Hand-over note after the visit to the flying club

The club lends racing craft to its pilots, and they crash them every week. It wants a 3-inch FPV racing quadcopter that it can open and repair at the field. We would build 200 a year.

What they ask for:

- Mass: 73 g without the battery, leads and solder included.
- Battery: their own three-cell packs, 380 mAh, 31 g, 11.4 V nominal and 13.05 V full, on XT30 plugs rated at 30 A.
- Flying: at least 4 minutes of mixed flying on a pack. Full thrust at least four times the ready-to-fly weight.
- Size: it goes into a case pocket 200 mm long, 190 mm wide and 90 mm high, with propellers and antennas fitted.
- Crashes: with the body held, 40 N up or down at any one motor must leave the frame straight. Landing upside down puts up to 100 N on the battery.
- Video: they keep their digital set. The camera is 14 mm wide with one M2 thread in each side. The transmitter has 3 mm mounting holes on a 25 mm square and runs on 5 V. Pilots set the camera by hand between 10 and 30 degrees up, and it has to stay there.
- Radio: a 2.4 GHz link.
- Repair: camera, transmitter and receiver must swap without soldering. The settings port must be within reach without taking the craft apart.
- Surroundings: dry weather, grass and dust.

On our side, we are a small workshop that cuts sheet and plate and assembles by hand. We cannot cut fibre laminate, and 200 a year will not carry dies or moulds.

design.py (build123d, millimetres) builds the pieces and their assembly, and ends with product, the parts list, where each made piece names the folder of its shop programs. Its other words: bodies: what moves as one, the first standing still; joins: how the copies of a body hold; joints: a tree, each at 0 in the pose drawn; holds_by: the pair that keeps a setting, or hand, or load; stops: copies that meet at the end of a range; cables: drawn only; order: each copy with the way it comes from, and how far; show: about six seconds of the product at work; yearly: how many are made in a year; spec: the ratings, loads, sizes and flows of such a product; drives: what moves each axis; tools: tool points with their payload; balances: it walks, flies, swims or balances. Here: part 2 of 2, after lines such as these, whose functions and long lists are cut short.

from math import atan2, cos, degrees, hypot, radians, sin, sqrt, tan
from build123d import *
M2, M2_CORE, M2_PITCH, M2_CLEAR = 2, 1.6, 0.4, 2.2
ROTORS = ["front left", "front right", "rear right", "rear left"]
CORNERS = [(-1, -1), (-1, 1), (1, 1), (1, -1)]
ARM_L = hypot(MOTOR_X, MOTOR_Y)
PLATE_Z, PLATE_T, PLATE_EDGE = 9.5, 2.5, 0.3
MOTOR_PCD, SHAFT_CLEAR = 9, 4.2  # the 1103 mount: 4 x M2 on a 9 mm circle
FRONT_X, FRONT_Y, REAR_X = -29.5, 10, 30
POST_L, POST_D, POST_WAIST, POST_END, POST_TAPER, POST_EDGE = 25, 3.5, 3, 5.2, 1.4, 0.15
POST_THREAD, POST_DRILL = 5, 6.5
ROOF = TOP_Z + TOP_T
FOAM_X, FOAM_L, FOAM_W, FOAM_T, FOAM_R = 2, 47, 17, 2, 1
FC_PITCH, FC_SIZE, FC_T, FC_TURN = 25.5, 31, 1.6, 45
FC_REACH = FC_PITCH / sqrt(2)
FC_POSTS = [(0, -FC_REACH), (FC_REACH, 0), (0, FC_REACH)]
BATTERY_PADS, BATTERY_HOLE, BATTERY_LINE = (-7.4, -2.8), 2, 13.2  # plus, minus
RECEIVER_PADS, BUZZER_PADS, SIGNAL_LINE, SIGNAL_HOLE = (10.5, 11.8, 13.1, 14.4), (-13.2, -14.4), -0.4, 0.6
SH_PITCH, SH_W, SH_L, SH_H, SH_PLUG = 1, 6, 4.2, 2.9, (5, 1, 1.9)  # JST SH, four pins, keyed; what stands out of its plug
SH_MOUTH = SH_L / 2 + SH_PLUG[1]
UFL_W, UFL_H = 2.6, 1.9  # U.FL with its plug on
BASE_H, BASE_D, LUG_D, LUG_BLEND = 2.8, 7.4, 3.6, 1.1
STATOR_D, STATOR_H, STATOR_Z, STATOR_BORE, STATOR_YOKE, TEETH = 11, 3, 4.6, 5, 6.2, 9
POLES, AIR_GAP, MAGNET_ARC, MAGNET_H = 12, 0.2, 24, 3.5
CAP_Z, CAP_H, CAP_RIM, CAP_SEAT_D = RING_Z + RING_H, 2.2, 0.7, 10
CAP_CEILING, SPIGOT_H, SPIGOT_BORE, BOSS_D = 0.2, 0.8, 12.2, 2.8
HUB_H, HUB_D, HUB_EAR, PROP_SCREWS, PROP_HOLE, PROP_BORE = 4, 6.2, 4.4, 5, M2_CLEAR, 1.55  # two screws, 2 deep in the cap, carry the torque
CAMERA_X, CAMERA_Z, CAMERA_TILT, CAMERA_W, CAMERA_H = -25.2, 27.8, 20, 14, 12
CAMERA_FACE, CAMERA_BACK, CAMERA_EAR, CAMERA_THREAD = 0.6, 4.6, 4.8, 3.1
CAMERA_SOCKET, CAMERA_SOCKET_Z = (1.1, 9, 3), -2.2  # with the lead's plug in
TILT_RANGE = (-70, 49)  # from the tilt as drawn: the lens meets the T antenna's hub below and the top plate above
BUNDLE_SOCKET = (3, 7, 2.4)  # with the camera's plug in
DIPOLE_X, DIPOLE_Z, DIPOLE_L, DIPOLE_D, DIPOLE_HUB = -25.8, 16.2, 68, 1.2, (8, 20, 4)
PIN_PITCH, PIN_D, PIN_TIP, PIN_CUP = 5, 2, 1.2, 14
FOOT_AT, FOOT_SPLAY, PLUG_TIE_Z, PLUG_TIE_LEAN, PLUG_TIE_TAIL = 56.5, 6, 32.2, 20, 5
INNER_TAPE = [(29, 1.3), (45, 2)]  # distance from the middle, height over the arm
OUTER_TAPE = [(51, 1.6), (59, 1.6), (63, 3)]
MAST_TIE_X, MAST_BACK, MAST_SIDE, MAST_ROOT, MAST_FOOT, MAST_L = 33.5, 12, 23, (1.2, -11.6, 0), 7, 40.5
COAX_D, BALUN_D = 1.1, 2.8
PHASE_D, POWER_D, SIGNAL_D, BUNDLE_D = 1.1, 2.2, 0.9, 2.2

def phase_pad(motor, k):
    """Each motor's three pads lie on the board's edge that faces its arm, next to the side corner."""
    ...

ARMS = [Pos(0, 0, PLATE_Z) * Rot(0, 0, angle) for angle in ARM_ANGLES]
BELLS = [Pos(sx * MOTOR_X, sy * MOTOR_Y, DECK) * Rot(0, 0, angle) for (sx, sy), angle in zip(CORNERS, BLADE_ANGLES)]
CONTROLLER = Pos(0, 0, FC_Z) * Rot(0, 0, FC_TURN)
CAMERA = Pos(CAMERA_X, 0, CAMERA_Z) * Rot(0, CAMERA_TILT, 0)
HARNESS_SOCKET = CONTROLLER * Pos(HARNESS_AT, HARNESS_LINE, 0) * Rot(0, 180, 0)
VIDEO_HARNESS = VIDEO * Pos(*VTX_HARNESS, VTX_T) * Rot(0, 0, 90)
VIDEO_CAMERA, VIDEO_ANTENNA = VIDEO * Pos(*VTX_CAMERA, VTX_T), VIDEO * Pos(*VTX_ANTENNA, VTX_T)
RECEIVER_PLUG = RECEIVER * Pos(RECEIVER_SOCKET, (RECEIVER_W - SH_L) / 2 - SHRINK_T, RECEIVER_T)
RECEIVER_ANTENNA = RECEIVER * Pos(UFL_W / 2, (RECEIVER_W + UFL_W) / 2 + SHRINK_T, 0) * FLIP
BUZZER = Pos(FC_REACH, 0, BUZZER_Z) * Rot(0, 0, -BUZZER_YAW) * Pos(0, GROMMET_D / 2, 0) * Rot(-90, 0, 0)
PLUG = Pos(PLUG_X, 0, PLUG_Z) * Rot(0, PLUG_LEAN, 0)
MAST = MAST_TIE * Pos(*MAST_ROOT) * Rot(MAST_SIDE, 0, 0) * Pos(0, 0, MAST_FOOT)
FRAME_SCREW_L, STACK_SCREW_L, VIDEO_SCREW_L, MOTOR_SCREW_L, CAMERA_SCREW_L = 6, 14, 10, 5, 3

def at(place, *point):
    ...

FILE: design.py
def lead(d, finish, *points):
    """A cable that runs smoothly through points of the frame; ("camera", point) rides on the camera."""
    bodies = [p[0] if isinstance(p, tuple) and isinstance(p[0], str) else "frame" for p in points]
    spots = [Vector(p if body == "frame" else p[1]) for body, p in zip(bodies, points)]
    runs = [b - a for a, b in zip(spots, spots[1:])]
    ways = [(a / a.dot(a) + b / b.dot(b)).normalized() for a, b in zip(runs, runs[1:])]
    first, last = (run * (2 * way.dot(run) / run.dot(run)) - way for run, way in ((runs[0], ways[0]), (runs[-1], ways[-1])))
    ways = [first, *ways, last]
    return {"d": d, "finish": finish, "through": [[body, [round(v, 2) for v in spot], [round(v, 3) for v in way]] for body, spot, way in zip(bodies, spots, ways)]}


# The leads' ways between their ends
PHASE_WAYS = [  # rear right; the other arms mirror it
    [(15.6, 11.9, 12.7), (11.1, 10.8, 13.4)],
    [(14.5, 12.6, 13.2), (9, 12.2, 13.8)],
    [(13.6, 13.4, 12.7), (7, 13.5, 13.3)],
]
POWER_WAYS = [  # plus, minus; fine-stranded silicone wire, which takes the curl round the rear standoff
    [(20.4, 2.7, 14.6), (22.4, 0.3, 14.9), (24.5, -4.9, 13.8), (27.4, -7.4, 11.6), (32.8, -6.6, 9.2), (36.3, -3.3, 10.1), (37.8, -1, 13), (39.5, -0.8, 19.6)],
    [(15.5, 8.5, 14.2), (21.1, 8.9, 13.4), (26.3, 7.5, 10.4), (31.2, 4.2, 9.5), (34.7, 2.1, 11.3), (36.8, 1.4, 14), (38.3, 1.5, 17.8), (39.6, 1.4, 22.4), (38.8, 1.4, 26.8)],
]
HARNESS_WAY, HARNESS_TWIST = [(-18.9, 11, 18.6), (-17, 9.3, 24.8), (-12.7, 6.8, 29.9), (-8, 4.8, 34)], 540  # the middle of the four wires
RECEIVER_WAYS = [
    [(9, 8.6, 29.7), (10.1, 11.6, 25.5), (9.2, 12, 20.7), (6.4, 12, 19), (-2.9, 11.8, 19.4), (-7.9, 10.6, 19.1)],
    [(9.9, 8.4, 29.2), (10.9, 10.9, 25.1), (10.1, 11.3, 20.9), (7.4, 10.8, 19), (-2.6, 10.7, 19.3), (-7.1, 9.6, 19.2)],
    [(11.3, 8.5, 28.6), (11.8, 10.2, 24.5), (11, 10.2, 20.7), (8, 9.7, 18.9), (-2, 9.6, 19.7), (-6.2, 8.6, 19.2)],
    [(12.6, 8.3, 28), (13.1, 9.9, 24.3), (12.2, 10, 20.2), (9.2, 8.7, 18.2), (-1.4, 8.5, 19.4), (-5.3, 7.6, 19.2)],
]
BUZZER_WAYS = [
    [(21.5, -2.1, 19.2), (19.7, -3.2, 18.2), (17.5, -3.1, 17.7), (12.4, -0.7, 18.4), (8.4, -2.6, 19), (8, -6.6, 18.5)],
    [(21.6, -2.6, 22.1), (19.7, -3.6, 20.4), (17.3, -2.9, 19.1), (11.1, 0, 19.4), (7, -3.4, 19.4), (8.8, -8.7, 19)],
]
CAMERA_WAY = [(-18.5, 3.3, 25.4), (-15.4, 6.1, 31.6), (-11, 5.4, 36.1), (-5.2, 0.5, 36.9)]  # bowed aside under the top plate, as slack for the whole tilt
COAX_WAY = [(28, -6.5, 34), (34.9, -10.6, 34.4), (36.4, -14.2, 37.1), (36.4, -15.2, 41)]
DIPOLE_WAY = [(-17.5, -3.2, 19), (-11, -2, 19.3), (0.2, 1.8, 19.4), (9.7, 2.1, 18.7), (13, 5.4, 19.4), (12.7, 8, 21.3), (8.8, 9, 26.4)]  # under the lattice plate and round its edge


def in_plug(socket, k):
    """Where wire k of four leaves a JST SH plug."""
    return at(socket, (k - 1.5) * SH_PITCH, SH_MOUTH, SH_H / 2)


def on_ufl(socket):
    return at(socket, UFL_W, 0, UFL_H - COAX_D / 2)


def phase_lead(motor, k):
    sx, sy = CORNERS[motor]
    arm, side, low = ARMS[motor], sx * sy * (k - 1) * (PHASE_D + 0.02), PLATE_T + PHASE_D / 2 + 0.05
    return lead(PHASE_D, "black silicone", at(arm, ARM_L - 4.2, side, PLATE_T + STATOR_Z - 1.2), at(arm, ARM_L - 8, side, low + 1.2), at(arm, FOOT_AT, side, low + 0.1),
                *[at(arm, x, side, low) for x in (OUTER_TAPE[0][0], INNER_TAPE[0][0], INNER_TAPE[0][0] - 3)],
                *[(sx * x, sy * y, z) for x, y, z in PHASE_WAYS[k]], at(CONTROLLER, *phase_pad(motor, k), 0))


def power_lead(k, colour):
    return lead(POWER_D, f"{colour} silicone", at(CONTROLLER, BATTERY_LINE, BATTERY_PADS[k], -POWER_D / 2), *POWER_WAYS[k],
                at(PLUG, PIN_PITCH / 2 - k * PIN_PITCH, (k - 0.5) * POWER_D, -PIN_CUP))


def harness_wire(k, colour):
    """The serial pair, ground and 5 V, flat at both plugs and twisted between them."""
    ends, steps = [at(socket, 0, SH_MOUTH, SH_H / 2) for socket in (HARNESS_SOCKET, VIDEO_HARNESS)], 18
    middle = Edge.make_spline([ends[0], *map(Vector, HARNESS_WAY), ends[1]], tangents=[Plane(HARNESS_SOCKET).y_dir, -Plane(VIDEO_HARNESS).y_dir], scale=False)
    flat, bundled, points = Vector((k - 1.5) * SH_PITCH, 0), Vector(-0.72 * SIGNAL_D, 0).rotate(Axis.Z, (0, 90, 270, 180)[k]), []
    for n in range(1, steps):
        drawn_in, twist = min(1, min(n, steps - n) / 4), HARNESS_TWIST * (1 - cos(radians(180 * n / steps))) / 2
        along = middle % (n / steps)
        across = Plane(HARNESS_SOCKET).x_dir * (1 - n / steps) - Plane(VIDEO_HARNESS).x_dir * (n / steps)
        section = Plane(middle @ (n / steps), x_dir=across - along * across.dot(along), z_dir=along)
        points.append(section.from_local_coords((flat + (bundled - flat) * drawn_in).rotate(Axis.Z, twist)))
    return lead(SIGNAL_D, f"{colour} silicone", in_plug(HARNESS_SOCKET, k), *points, in_plug(VIDEO_HARNESS, k))


def receiver_wire(k, colour):
    """Ground, the serial pair and 4.5 V, from the plug at the receiver to holes in the controller."""
    return lead(SIGNAL_D, f"{colour} silicone", in_plug(RECEIVER_PLUG, k), *RECEIVER_WAYS[k], at(CONTROLLER, SIGNAL_LINE, RECEIVER_PADS[3 - k], FC_T))


def buzzer_wire(k, colour):
    """5 V and the switched return."""
    return lead(SIGNAL_D, f"{colour} silicone", at(BUZZER, 3, 2 - 3 * k, 0), *BUZZER_WAYS[k], at(CONTROLLER, SIGNAL_LINE, BUZZER_PADS[k], FC_T))


def numbered(name, numbers):
    return [f"{name}-{n}" for n in numbers]


def of_motor(name, motor, count=1):
    return numbered(name, range(motor * count + 1, (motor + 1) * count + 1))


def propeller(motor):
    return f"{'CCW' if motor % 2 else 'CW'} propeller-{motor // 2 + 1}"


def put(copies, way, travel):
    return {"put": copies, "from": list(way), "travel": travel}


def laid(copies, how):
    return {"put": copies, "in_place": how}


def screw(name, length, grams, finish="stainless steel"):
    return {"bought": name, "material": "steel", "finish": finish, "grams": grams,
            "threads": [{"male": True, "d": M2, "pitch": M2_PITCH, "from": [0, 0, 0], "to": [0, 0, -length]}]}


def tapped(start, end):
    return {"male": False, "d": M2, "pitch": M2_PITCH, "from": list(start), "to": list(end)}


def tapped_circle(pitch_d, count, angle, start, end):
    places = [Vector(pitch_d / 2, 0).rotate(Axis.Z, angle + 360 / count * k) for k in range(count)]
    return [tapped((p.X, p.Y, start), (p.X, p.Y, end)) for p in places]


def bought(name, material, finish, grams, **more):
    return {"bought": name, "material": material, "finish": finish, "grams": grams, **more}


def motor_copies(m, pieces):
    return [copy for name, count in pieces.items() for copy in of_motor(name, m, count)]


ABOVE, BELOW = (0, 0, 1), (0, 0, -1)
PLUG_WAY, MAST_WAY = -Plane(PLUG).z_dir, Plane(MAST).z_dir
FOUR = range(4)
FRAME = {"material": "aluminium 7075-T6", "finish": "#17181a anodised"}
MOTOR_UNIT = "brushless outrunner motor 1103, 9N12P, 7500 rpm/V, 11.4 V 4 A, 10 A in bursts, balanced, T-mount"
MOTOR_FIXED = {"Motor base": 1, "Stator core": 1, "Winding": 1, "Bearing outer ring": 2}
MOTOR_TURNING = {"Bell cap": 1, "Flux ring": 1, "Magnet": POLES, "Shaft": 1, "Shaft washer": 1, "Shaft clip": 1, "Bearing inner ring": 2}
RECEIVER_UNIT = "radio receiver 2.4 GHz with JST SH and U.FL sockets, 4.5 V 0.5 W"
VIDEO_UNIT = "digital video transmitter 5.8 GHz, 5 V 3 W, 25 mm pattern"
CAMERA_UNIT = "nano FPV camera 14 mm, 1080p"
PLUG_UNIT = "XT30 male plug 30 A"
T_ANTENNA = "T antenna 2.4 GHz with U.FL lead"
TIE = bought("cable tie 2.5 x 100", "PA6", "#1b1b1d plastic", 0.15, flexible=True)
TAPE = bought("PVC insulating tape", "PVC", "#1c1d20 plastic", 0.08, flexible=True)

product = {
    "name": "FPV racing quadcopter",
    "yearly": 200,
    "pieces": {
        "Bottom plate": {"folder": "bottom_plate", **FRAME},
        "Top plate": {"folder": "top_plate", **FRAME},
        "Lattice plate": {"folder": "lattice_plate", **FRAME},
        "Left bracket": {"folder": "left_bracket", "material": "stainless steel 420", "finish": "stainless steel"},
        "Right bracket": {"folder": "right_bracket", "material": "stainless steel 420", "finish": "stainless steel"},
        "Battery pad": {"folder": "battery_pad", "material": "foam", "finish": "black foam"},
        "Controller": {"folder": "controller", "material": "FR4", "finish": "black"},
        "Standoff": bought("round standoff M2 x 25, tapped at both ends", "aluminium", "#c3141f anodised", 0.45,
                           threads=[tapped((0, 0, 0), (0, 0, POST_THREAD)), tapped((0, 0, POST_L), (0, 0, POST_L - POST_THREAD))]),
        "CW propeller": bought("propeller 3 x 2 inch, two blades, T-mount, clockwise", "PC", "#1fa9cc plastic", 0.75),
        "CCW propeller": bought("propeller 3 x 2 inch, two blades, T-mount, anticlockwise", "PC", "#1fa9cc plastic", 0.75),
        "Motor base": bought(MOTOR_UNIT, "aluminium", "#1a1a1c anodised", 0.55, threads=tapped_circle(MOTOR_PCD, 4, 45, 0, BASE_H)),
        "Bell cap": bought(MOTOR_UNIT, "aluminium", "#1a1a1c anodised", 0.55, threads=tapped_circle(PROP_SCREWS, 2, 0, CAP_H, CAP_CEILING)),
        "Flux ring": bought(MOTOR_UNIT, "steel", "blackened steel", 0.95),
        "Shaft": bought(MOTOR_UNIT, "hardened stainless steel", "stainless steel", 0.2),
        "Stator core": bought(MOTOR_UNIT, "electrical steel", "grey steel", 0.85),
        "Winding": bought(MOTOR_UNIT, "copper", "copper", 0.6),
        "Magnet": bought(MOTOR_UNIT, "neodymium", "nickel", 0.06),
        "Bearing outer ring": bought(MOTOR_UNIT, "steel", "steel", 0.09),
        "Bearing inner ring": bought(MOTOR_UNIT, "steel", "steel", 0.03),
        "Shaft washer": bought(MOTOR_UNIT, "brass", "brass", 0.005),
        "Shaft clip": bought(MOTOR_UNIT, "spring steel", "blackened steel", 0.01, flexible=True),
        "Shim": bought("shim washer 2.2 x 3.5 x 0.5", "steel", "stainless steel", 0.02),
        # Screws without a lock nut have a nylon patch; liquid thread lock would crack the propellers
        "Frame screw": screw("button head screw M2x6 with locking patch", FRAME_SCREW_L, 0.21),
        "Propeller screw": screw("button head screw M2x6 with locking patch", FRAME_SCREW_L, 0.21),
        "Stack screw": screw("button head screw M2x14", STACK_SCREW_L, 0.37),
        "Video screw": screw("button head screw M2x10", VIDEO_SCREW_L, 0.29),
        "Motor screw": screw("socket cap screw M2x5 with locking patch", MOTOR_SCREW_L, 0.25, "blackened steel"),
        "Camera screw": screw("socket cap screw M2x3 with locking patch", CAMERA_SCREW_L, 0.21, "blackened steel"),
        "Stack nut": {"bought": "ISO4032 M2", "finish": "stainless steel"},
        "Lock nut": {"bought": "ISO10511 M2", "finish": "stainless steel"},
        "Grommet": bought("M2 damping grommet 5 x 6.4", "silicone", "#d8343c rubber", 0.1),
        "Video grommet": bought("M2 damping grommet 5 x 5.6", "silicone", "#24292c rubber", 0.1),
        "USB socket": bought("micro USB B socket", "brass", "nickel", 0.25),
        "Harness socket": bought("JST SH 4-pin socket with plug", "PA6", "white plastic", 0.15),
        "Video board": bought(VIDEO_UNIT, "FR4", "#565a3e plastic", 2.4),
        "Video shield": bought(VIDEO_UNIT, "aluminium", "#141416 paint", 3.5),
        "Video socket": bought(VIDEO_UNIT, "PA6", "#cbbfa4 plastic", 0.05),
        "Video harness socket": bought(VIDEO_UNIT, "PA6", "black plastic", 0.15),
        "Video camera socket": bought(VIDEO_UNIT, "PA6", "black plastic", 0.08),
        "Video antenna socket": bought(VIDEO_UNIT, "brass", "gold", 0.04),
        "Camera": bought(CAMERA_UNIT, "ABS", "#1e1e20 plastic", 2.3,
                         threads=[tapped((0, s * CAMERA_W / 2, 0), (0, s * (CAMERA_W / 2 - CAMERA_THREAD), 0)) for s in (-1, 1)]),
        "Lens": bought(CAMERA_UNIT, "glass", "clear", 0.1),
        "Video antenna": bought("dipole antenna 5.8 GHz with U.FL lead", "brass", "black plastic", 0.7),
        "Mast sleeve": bought("heat-shrink tube 6 mm", "rubber", "#dc5a26 plastic", 0.4),
        "Receiver": bought(RECEIVER_UNIT, "FR4", "#17191a plastic", 0.6),
        "Receiver socket": bought(RECEIVER_UNIT, "PA6", "black plastic", 0.15),
        "Receiver antenna socket": bought(RECEIVER_UNIT, "brass", "nickel", 0.04),
        "Receiver sleeve": bought("clear heat-shrink tube 12 mm", "PVC", "#5b5957 plastic", 0.15, flexible=True),
        "Dipole hub": bought(T_ANTENNA, "PVC", "black plastic", 0.6),
        "Dipole": bought(T_ANTENNA, "copper", "#d01f2c plastic", 0.3),
        "Buzzer": bought("active buzzer 9 x 5.5, 5 V 0.15 W", "PBT", "black plastic", 0.7),
        "Buzzer glue": bought("neutral-cure silicone adhesive", "silicone", "black rubber", 0.04),
        "Battery plug": bought(PLUG_UNIT, "PA6", "#e0a024 plastic", 0.4),
        "Plug pin": bought(PLUG_UNIT, "brass", "gold", 0.3),
        "Capacitor": bought("polymer capacitor 100 uF 25 V, 5 x 8", "aluminium", "black plastic", 0.45),
        "Plug sleeve": bought("heat-shrink tube 9.5 mm", "rubber", "#dc5a26 plastic", 0.3),
        "Foot": TIE,
        "Plug tie": TIE,
        "Mast tie": {**TIE, "bought": "cable tie 2.5 x 120", "grams": 0.3},
        "Inner tape": TAPE,
        "Outer tape": TAPE,
        "Battery band": bought("rubber band 60 x 1.2 x 1", "rubber NR", "#e8555c rubber", 0.35),
    },
    "bodies": {
        "frame": ["Bottom plate-1"],
        **{f"{ROTORS[m]} rotor": [propeller(m), *motor_copies(m, MOTOR_TURNING), *of_motor("Propeller screw", m, 2)] for m in FOUR},
        "camera": ["Camera-1", "Lens-1", "Camera screw-1", "Camera screw-2"],
    },
    "joins": [
        *[[f"{tape}-{m + 1}", "Bottom plate-1", "glue"] for m in FOUR for tape in ("Inner tape", "Outer tape")],
        *[[f"Foot-{m + 1}", f"Outer tape-{m + 1}", "tie"] for m in FOUR],
        ["USB socket-1", "Controller-1", "solder"], ["Harness socket-1", "Controller-1", "solder"], ["Capacitor-1", "Plug pin-1", "solder"], ["Capacitor-1", "Plug pin-2", "solder"],
        ["Battery pad-1", "Top plate-1", "glue"],
        ["Buzzer glue-1", "Buzzer-1", "glue"], ["Buzzer glue-1", "Lattice plate-1", "glue"],  # neutral-cure silicone; a knife frees the lattice plate again
        ["Battery band-1", "Top plate-1", "tie"],  # it holds by its own stretch
        ["Receiver sleeve-1", "Video board-1", "glue"],  # double-sided tape
        ["Receiver-1", "Receiver sleeve-1", "glue"],
        ["Dipole hub-1", "Standoff-1", "glue"], ["Dipole hub-1", "Standoff-2", "glue"],
        ["Plug tie-1", "Plug sleeve-1", "tie"], ["Plug tie-1", "Standoff-3", "tie"],
        ["Mast tie-1", "Top plate-1", "tie"],
        ["Plug sleeve-1", "Battery plug-1", "crimp"], ["Mast sleeve-1", "Mast tie-1", "crimp"], ["Mast sleeve-1", "Video antenna-1", "crimp"],
    ],
    "joints": [
        *[{"name": ROTORS[m], "type": "hinge", "on": "frame", "moves": f"{ROTORS[m]} rotor", "at": list(at(BELLS[m], 0, 0, STATOR_Z)), "axis": [0, 0, 1]} for m in FOUR],
        {"name": "camera tilt", "type": "hinge", "on": "frame", "moves": "camera", "at": [CAMERA_X, 0, CAMERA_Z], "axis": [0, 1, 0], "range": list(TILT_RANGE),
         "holds_by": ["Left bracket-1", "Camera-1"]},
    ],
    "stops": [{"joint": "camera tilt", "at": TILT_RANGE[0], "between": ["Camera-1", "Dipole hub-1"]}, {"joint": "camera tilt", "at": TILT_RANGE[1], "between": ["Camera-1", "Top plate-1"]}],
    # 7500 rpm/V gives 1.27 mN m an ampere: 4 A for good, and 9.6 A at full throttle, which turns the propeller at 31,500 rpm for 1.9 N of thrust; 34,000 rpm on a full pack
    "drives": [{"joint": ROTORS[m], "by": [f"Stator core-{m + 1}", f"Flux ring-{m + 1}"], "rated": 0.005, "peak": 0.011, "speed": 204000} for m in FOUR],
    "tools": [{"on": "Battery pad-1", "at": [FOAM_X, 0, ROOF + FOAM_T], "payload_kg": 0.031}],
    "balances": True,
    # Rails. VBAT: the 3S pack on the XT30, 11.4 V (13.05 V full), 4.6 A over a flight, by the red and black leads to the controller's J1 and through its current shunt.
    # Four motors at full throttle would draw 38 A; the processor reads the shunt and eases the throttle to hold the plug's 30 A.
    # 5 V: the controller's converter, from the pack only, 0.9 A, for the video board (harness, J7) and the buzzer (J9).
    # 4.5 V: from the converter or from USB, each through a diode, 0.2 A, for the receiver (J8) and the 3.3 V regulator of processors and gyro.
    # USB (J6): a TVS array under the socket clamps both data lines and its 5 V.
    # Each motor: its own three half bridges of 44 A, which bear a blocked propeller's 30 A, by three leads to J2 to J5. The camera: from the video board, by its coaxial bundle.
    # There is no fuse, brake, encoder, fan or stop button: the radio's disarm switch and failsafe stop the bridges, and the plug cuts the supply.
    "cables": [
        *[phase_lead(m, k) for m in FOUR for k in range(3)],
        power_lead(0, "red"), power_lead(1, "black"),
        *[harness_wire(k, colour) for k, colour in enumerate(("grey", "white", "black", "red"))],
        lead(BUNDLE_D, "black fabric", ("camera", at(CAMERA, CAMERA_BACK + CAMERA_SOCKET[0], 0, CAMERA_SOCKET_Z)), *CAMERA_WAY,
             at(VIDEO_CAMERA, -BUNDLE_SOCKET[0] / 2, 0, BUNDLE_SOCKET[2] / 2)),
        lead(COAX_D, "black plastic", on_ufl(VIDEO_ANTENNA), *COAX_WAY, at(MAST, 0.3, -0.45, 0)),
        lead(SIGNAL_D, "black plastic", (FRONT_X + 0.6 + DIPOLE_HUB[0], -3, DIPOLE_Z + 1), *DIPOLE_WAY, on_ufl(RECEIVER_ANTENNA)),
        *[receiver_wire(k, colour) for k, colour in enumerate(("black", "blue", "yellow", "red"))],
        *[buzzer_wire(k, colour) for k, colour in enumerate(("red", "yellow"))],
    ],
    "order": [
        {"put": ["Bottom plate-1"]},
        *[step for m in FOUR for step in (put(motor_copies(m, MOTOR_FIXED | MOTOR_TURNING), ABOVE, 20), put(of_motor("Motor screw", m, 4), BELOW, 8))],
        put(numbered("Standoff", (1, 2, 3)), ABOVE, 10), put(numbered("Frame screw", (1, 2, 3)), BELOW, 8),
        put(numbered("Stack screw", (1, 2, 3)), BELOW, 16), put(numbered("Stack nut", (1, 2, 3)), ABOVE, 14),
        # The buzzer's wires and the receiver's plug lead are soldered to the controller on the bench
        {"group": "controller", "steps": [{"put": ["Controller-1"]}, put(["USB socket-1"], ABOVE, 6), put(["Harness socket-1"], BELOW, 6),
                                          *[put([f"Grommet-{n + 1}"], (x / FC_REACH, y / FC_REACH, 0), 8) for n, (x, y) in enumerate(FC_POSTS)], put(["Buzzer-1"], ABOVE, 12)]},
        put(["@controller"], ABOVE, 24),
        {"group": "plug", "steps": [{"put": ["Battery plug-1", "Plug pin-1", "Plug pin-2"]}, put(["Capacitor-1"], PLUG_WAY, 6), put(["Plug sleeve-1"], PLUG_WAY, 22)]},
        put(["@plug"], (1, 0, 0), 14), laid(["Plug tie-1"], "tied"),
        {"put": ["Dipole hub-1", "Dipole-1"], "path": [[0, 0, 4], [0, 0, 20]]},
        # Motor and battery leads are soldered from above while the board lies open; the lattice plate then goes over the wires
        put(["Lattice plate-1"], ABOVE, 18), put(numbered("Lock nut", (1, 2, 3)), ABOVE, 6), laid(["Buzzer glue-1"], "poured"),
        {"group": "camera", "steps": [{"put": ["Camera-1", "Lens-1"]}, put(["Left bracket-1"], (0, -1, 0), 6), put(["Right bracket-1"], (0, 1, 0), 6),
                                      put(["Camera screw-1"], (0, -1, 0), 6), put(["Camera screw-2"], (0, 1, 0), 6)]},
        put(["@camera"], ABOVE, 20), put(["Shim-1"], ABOVE, 4),
        {"group": "receiver", "steps": [{"put": ["Receiver sleeve-1"]}, put(["Receiver-1", "Receiver socket-1", "Receiver antenna socket-1"], (0, 1, 0), 14)]},
        # The video antenna's lead is plugged on before the video board goes under the top plate
        {"group": "video", "steps": [{"put": ["Video board-1", "Video shield-1", "Video socket-1", "Video harness socket-1", "Video camera socket-1", "Video antenna socket-1"]},
                                     put(numbered("Video grommet", (1, 2, 3, 4)), ABOVE, 8), put(["@receiver"], BELOW, 8)]},
        {"group": "mast", "steps": [{"put": ["Video antenna-1"]}, put(["Mast sleeve-1"], MAST_WAY, MAST_L + 2)]},
        {"group": "top", "steps": [{"put": ["Top plate-1"]}, put(numbered("Video screw", (1, 2, 3, 4)), ABOVE, 12), put(["@video"], BELOW, 12), put(numbered("Lock nut", (4, 5, 6, 7)), BELOW, 6),
                                   laid(["Mast tie-1"], "tied"), put(["@mast"], MAST_WAY, MAST_L + 6)]},
        # Four plugs, reached from the open sides, are all that ties the top to the rest: harness, camera, receiver and T antenna
        put(["@top"], ABOVE, 20), put(numbered("Frame screw", (4, 5, 6)), ABOVE, 8),
        laid(numbered("Inner tape", (1, 2, 3, 4)), "wound"), laid(numbered("Outer tape", (1, 2, 3, 4)), "wound"), laid(numbered("Foot", (1, 2, 3, 4)), "tied"),
        put(["Battery pad-1"], ABOVE, 6), laid(["Battery band-1"], "wound"),
        put([propeller(m) for m in FOUR], ABOVE, 8), put(numbered("Propeller screw", range(1, 9)), ABOVE, 8),
    ],
    "show": [
        {"move": {"camera tilt": 10}, "seconds": 1},
        {"move": {ROTORS[m]: 360 * (1 if m % 2 else -1) for m in FOUR}, "seconds": 1.5},
        {"move": {ROTORS[m]: 2880 * (1 if m % 2 else -1) for m in FOUR}, "seconds": 3, "steady": True},
        {"move": {"camera tilt": 0}, "seconds": 0.5},
    ],
    "spec": {"grams": 73, "volts": 11.4},
}
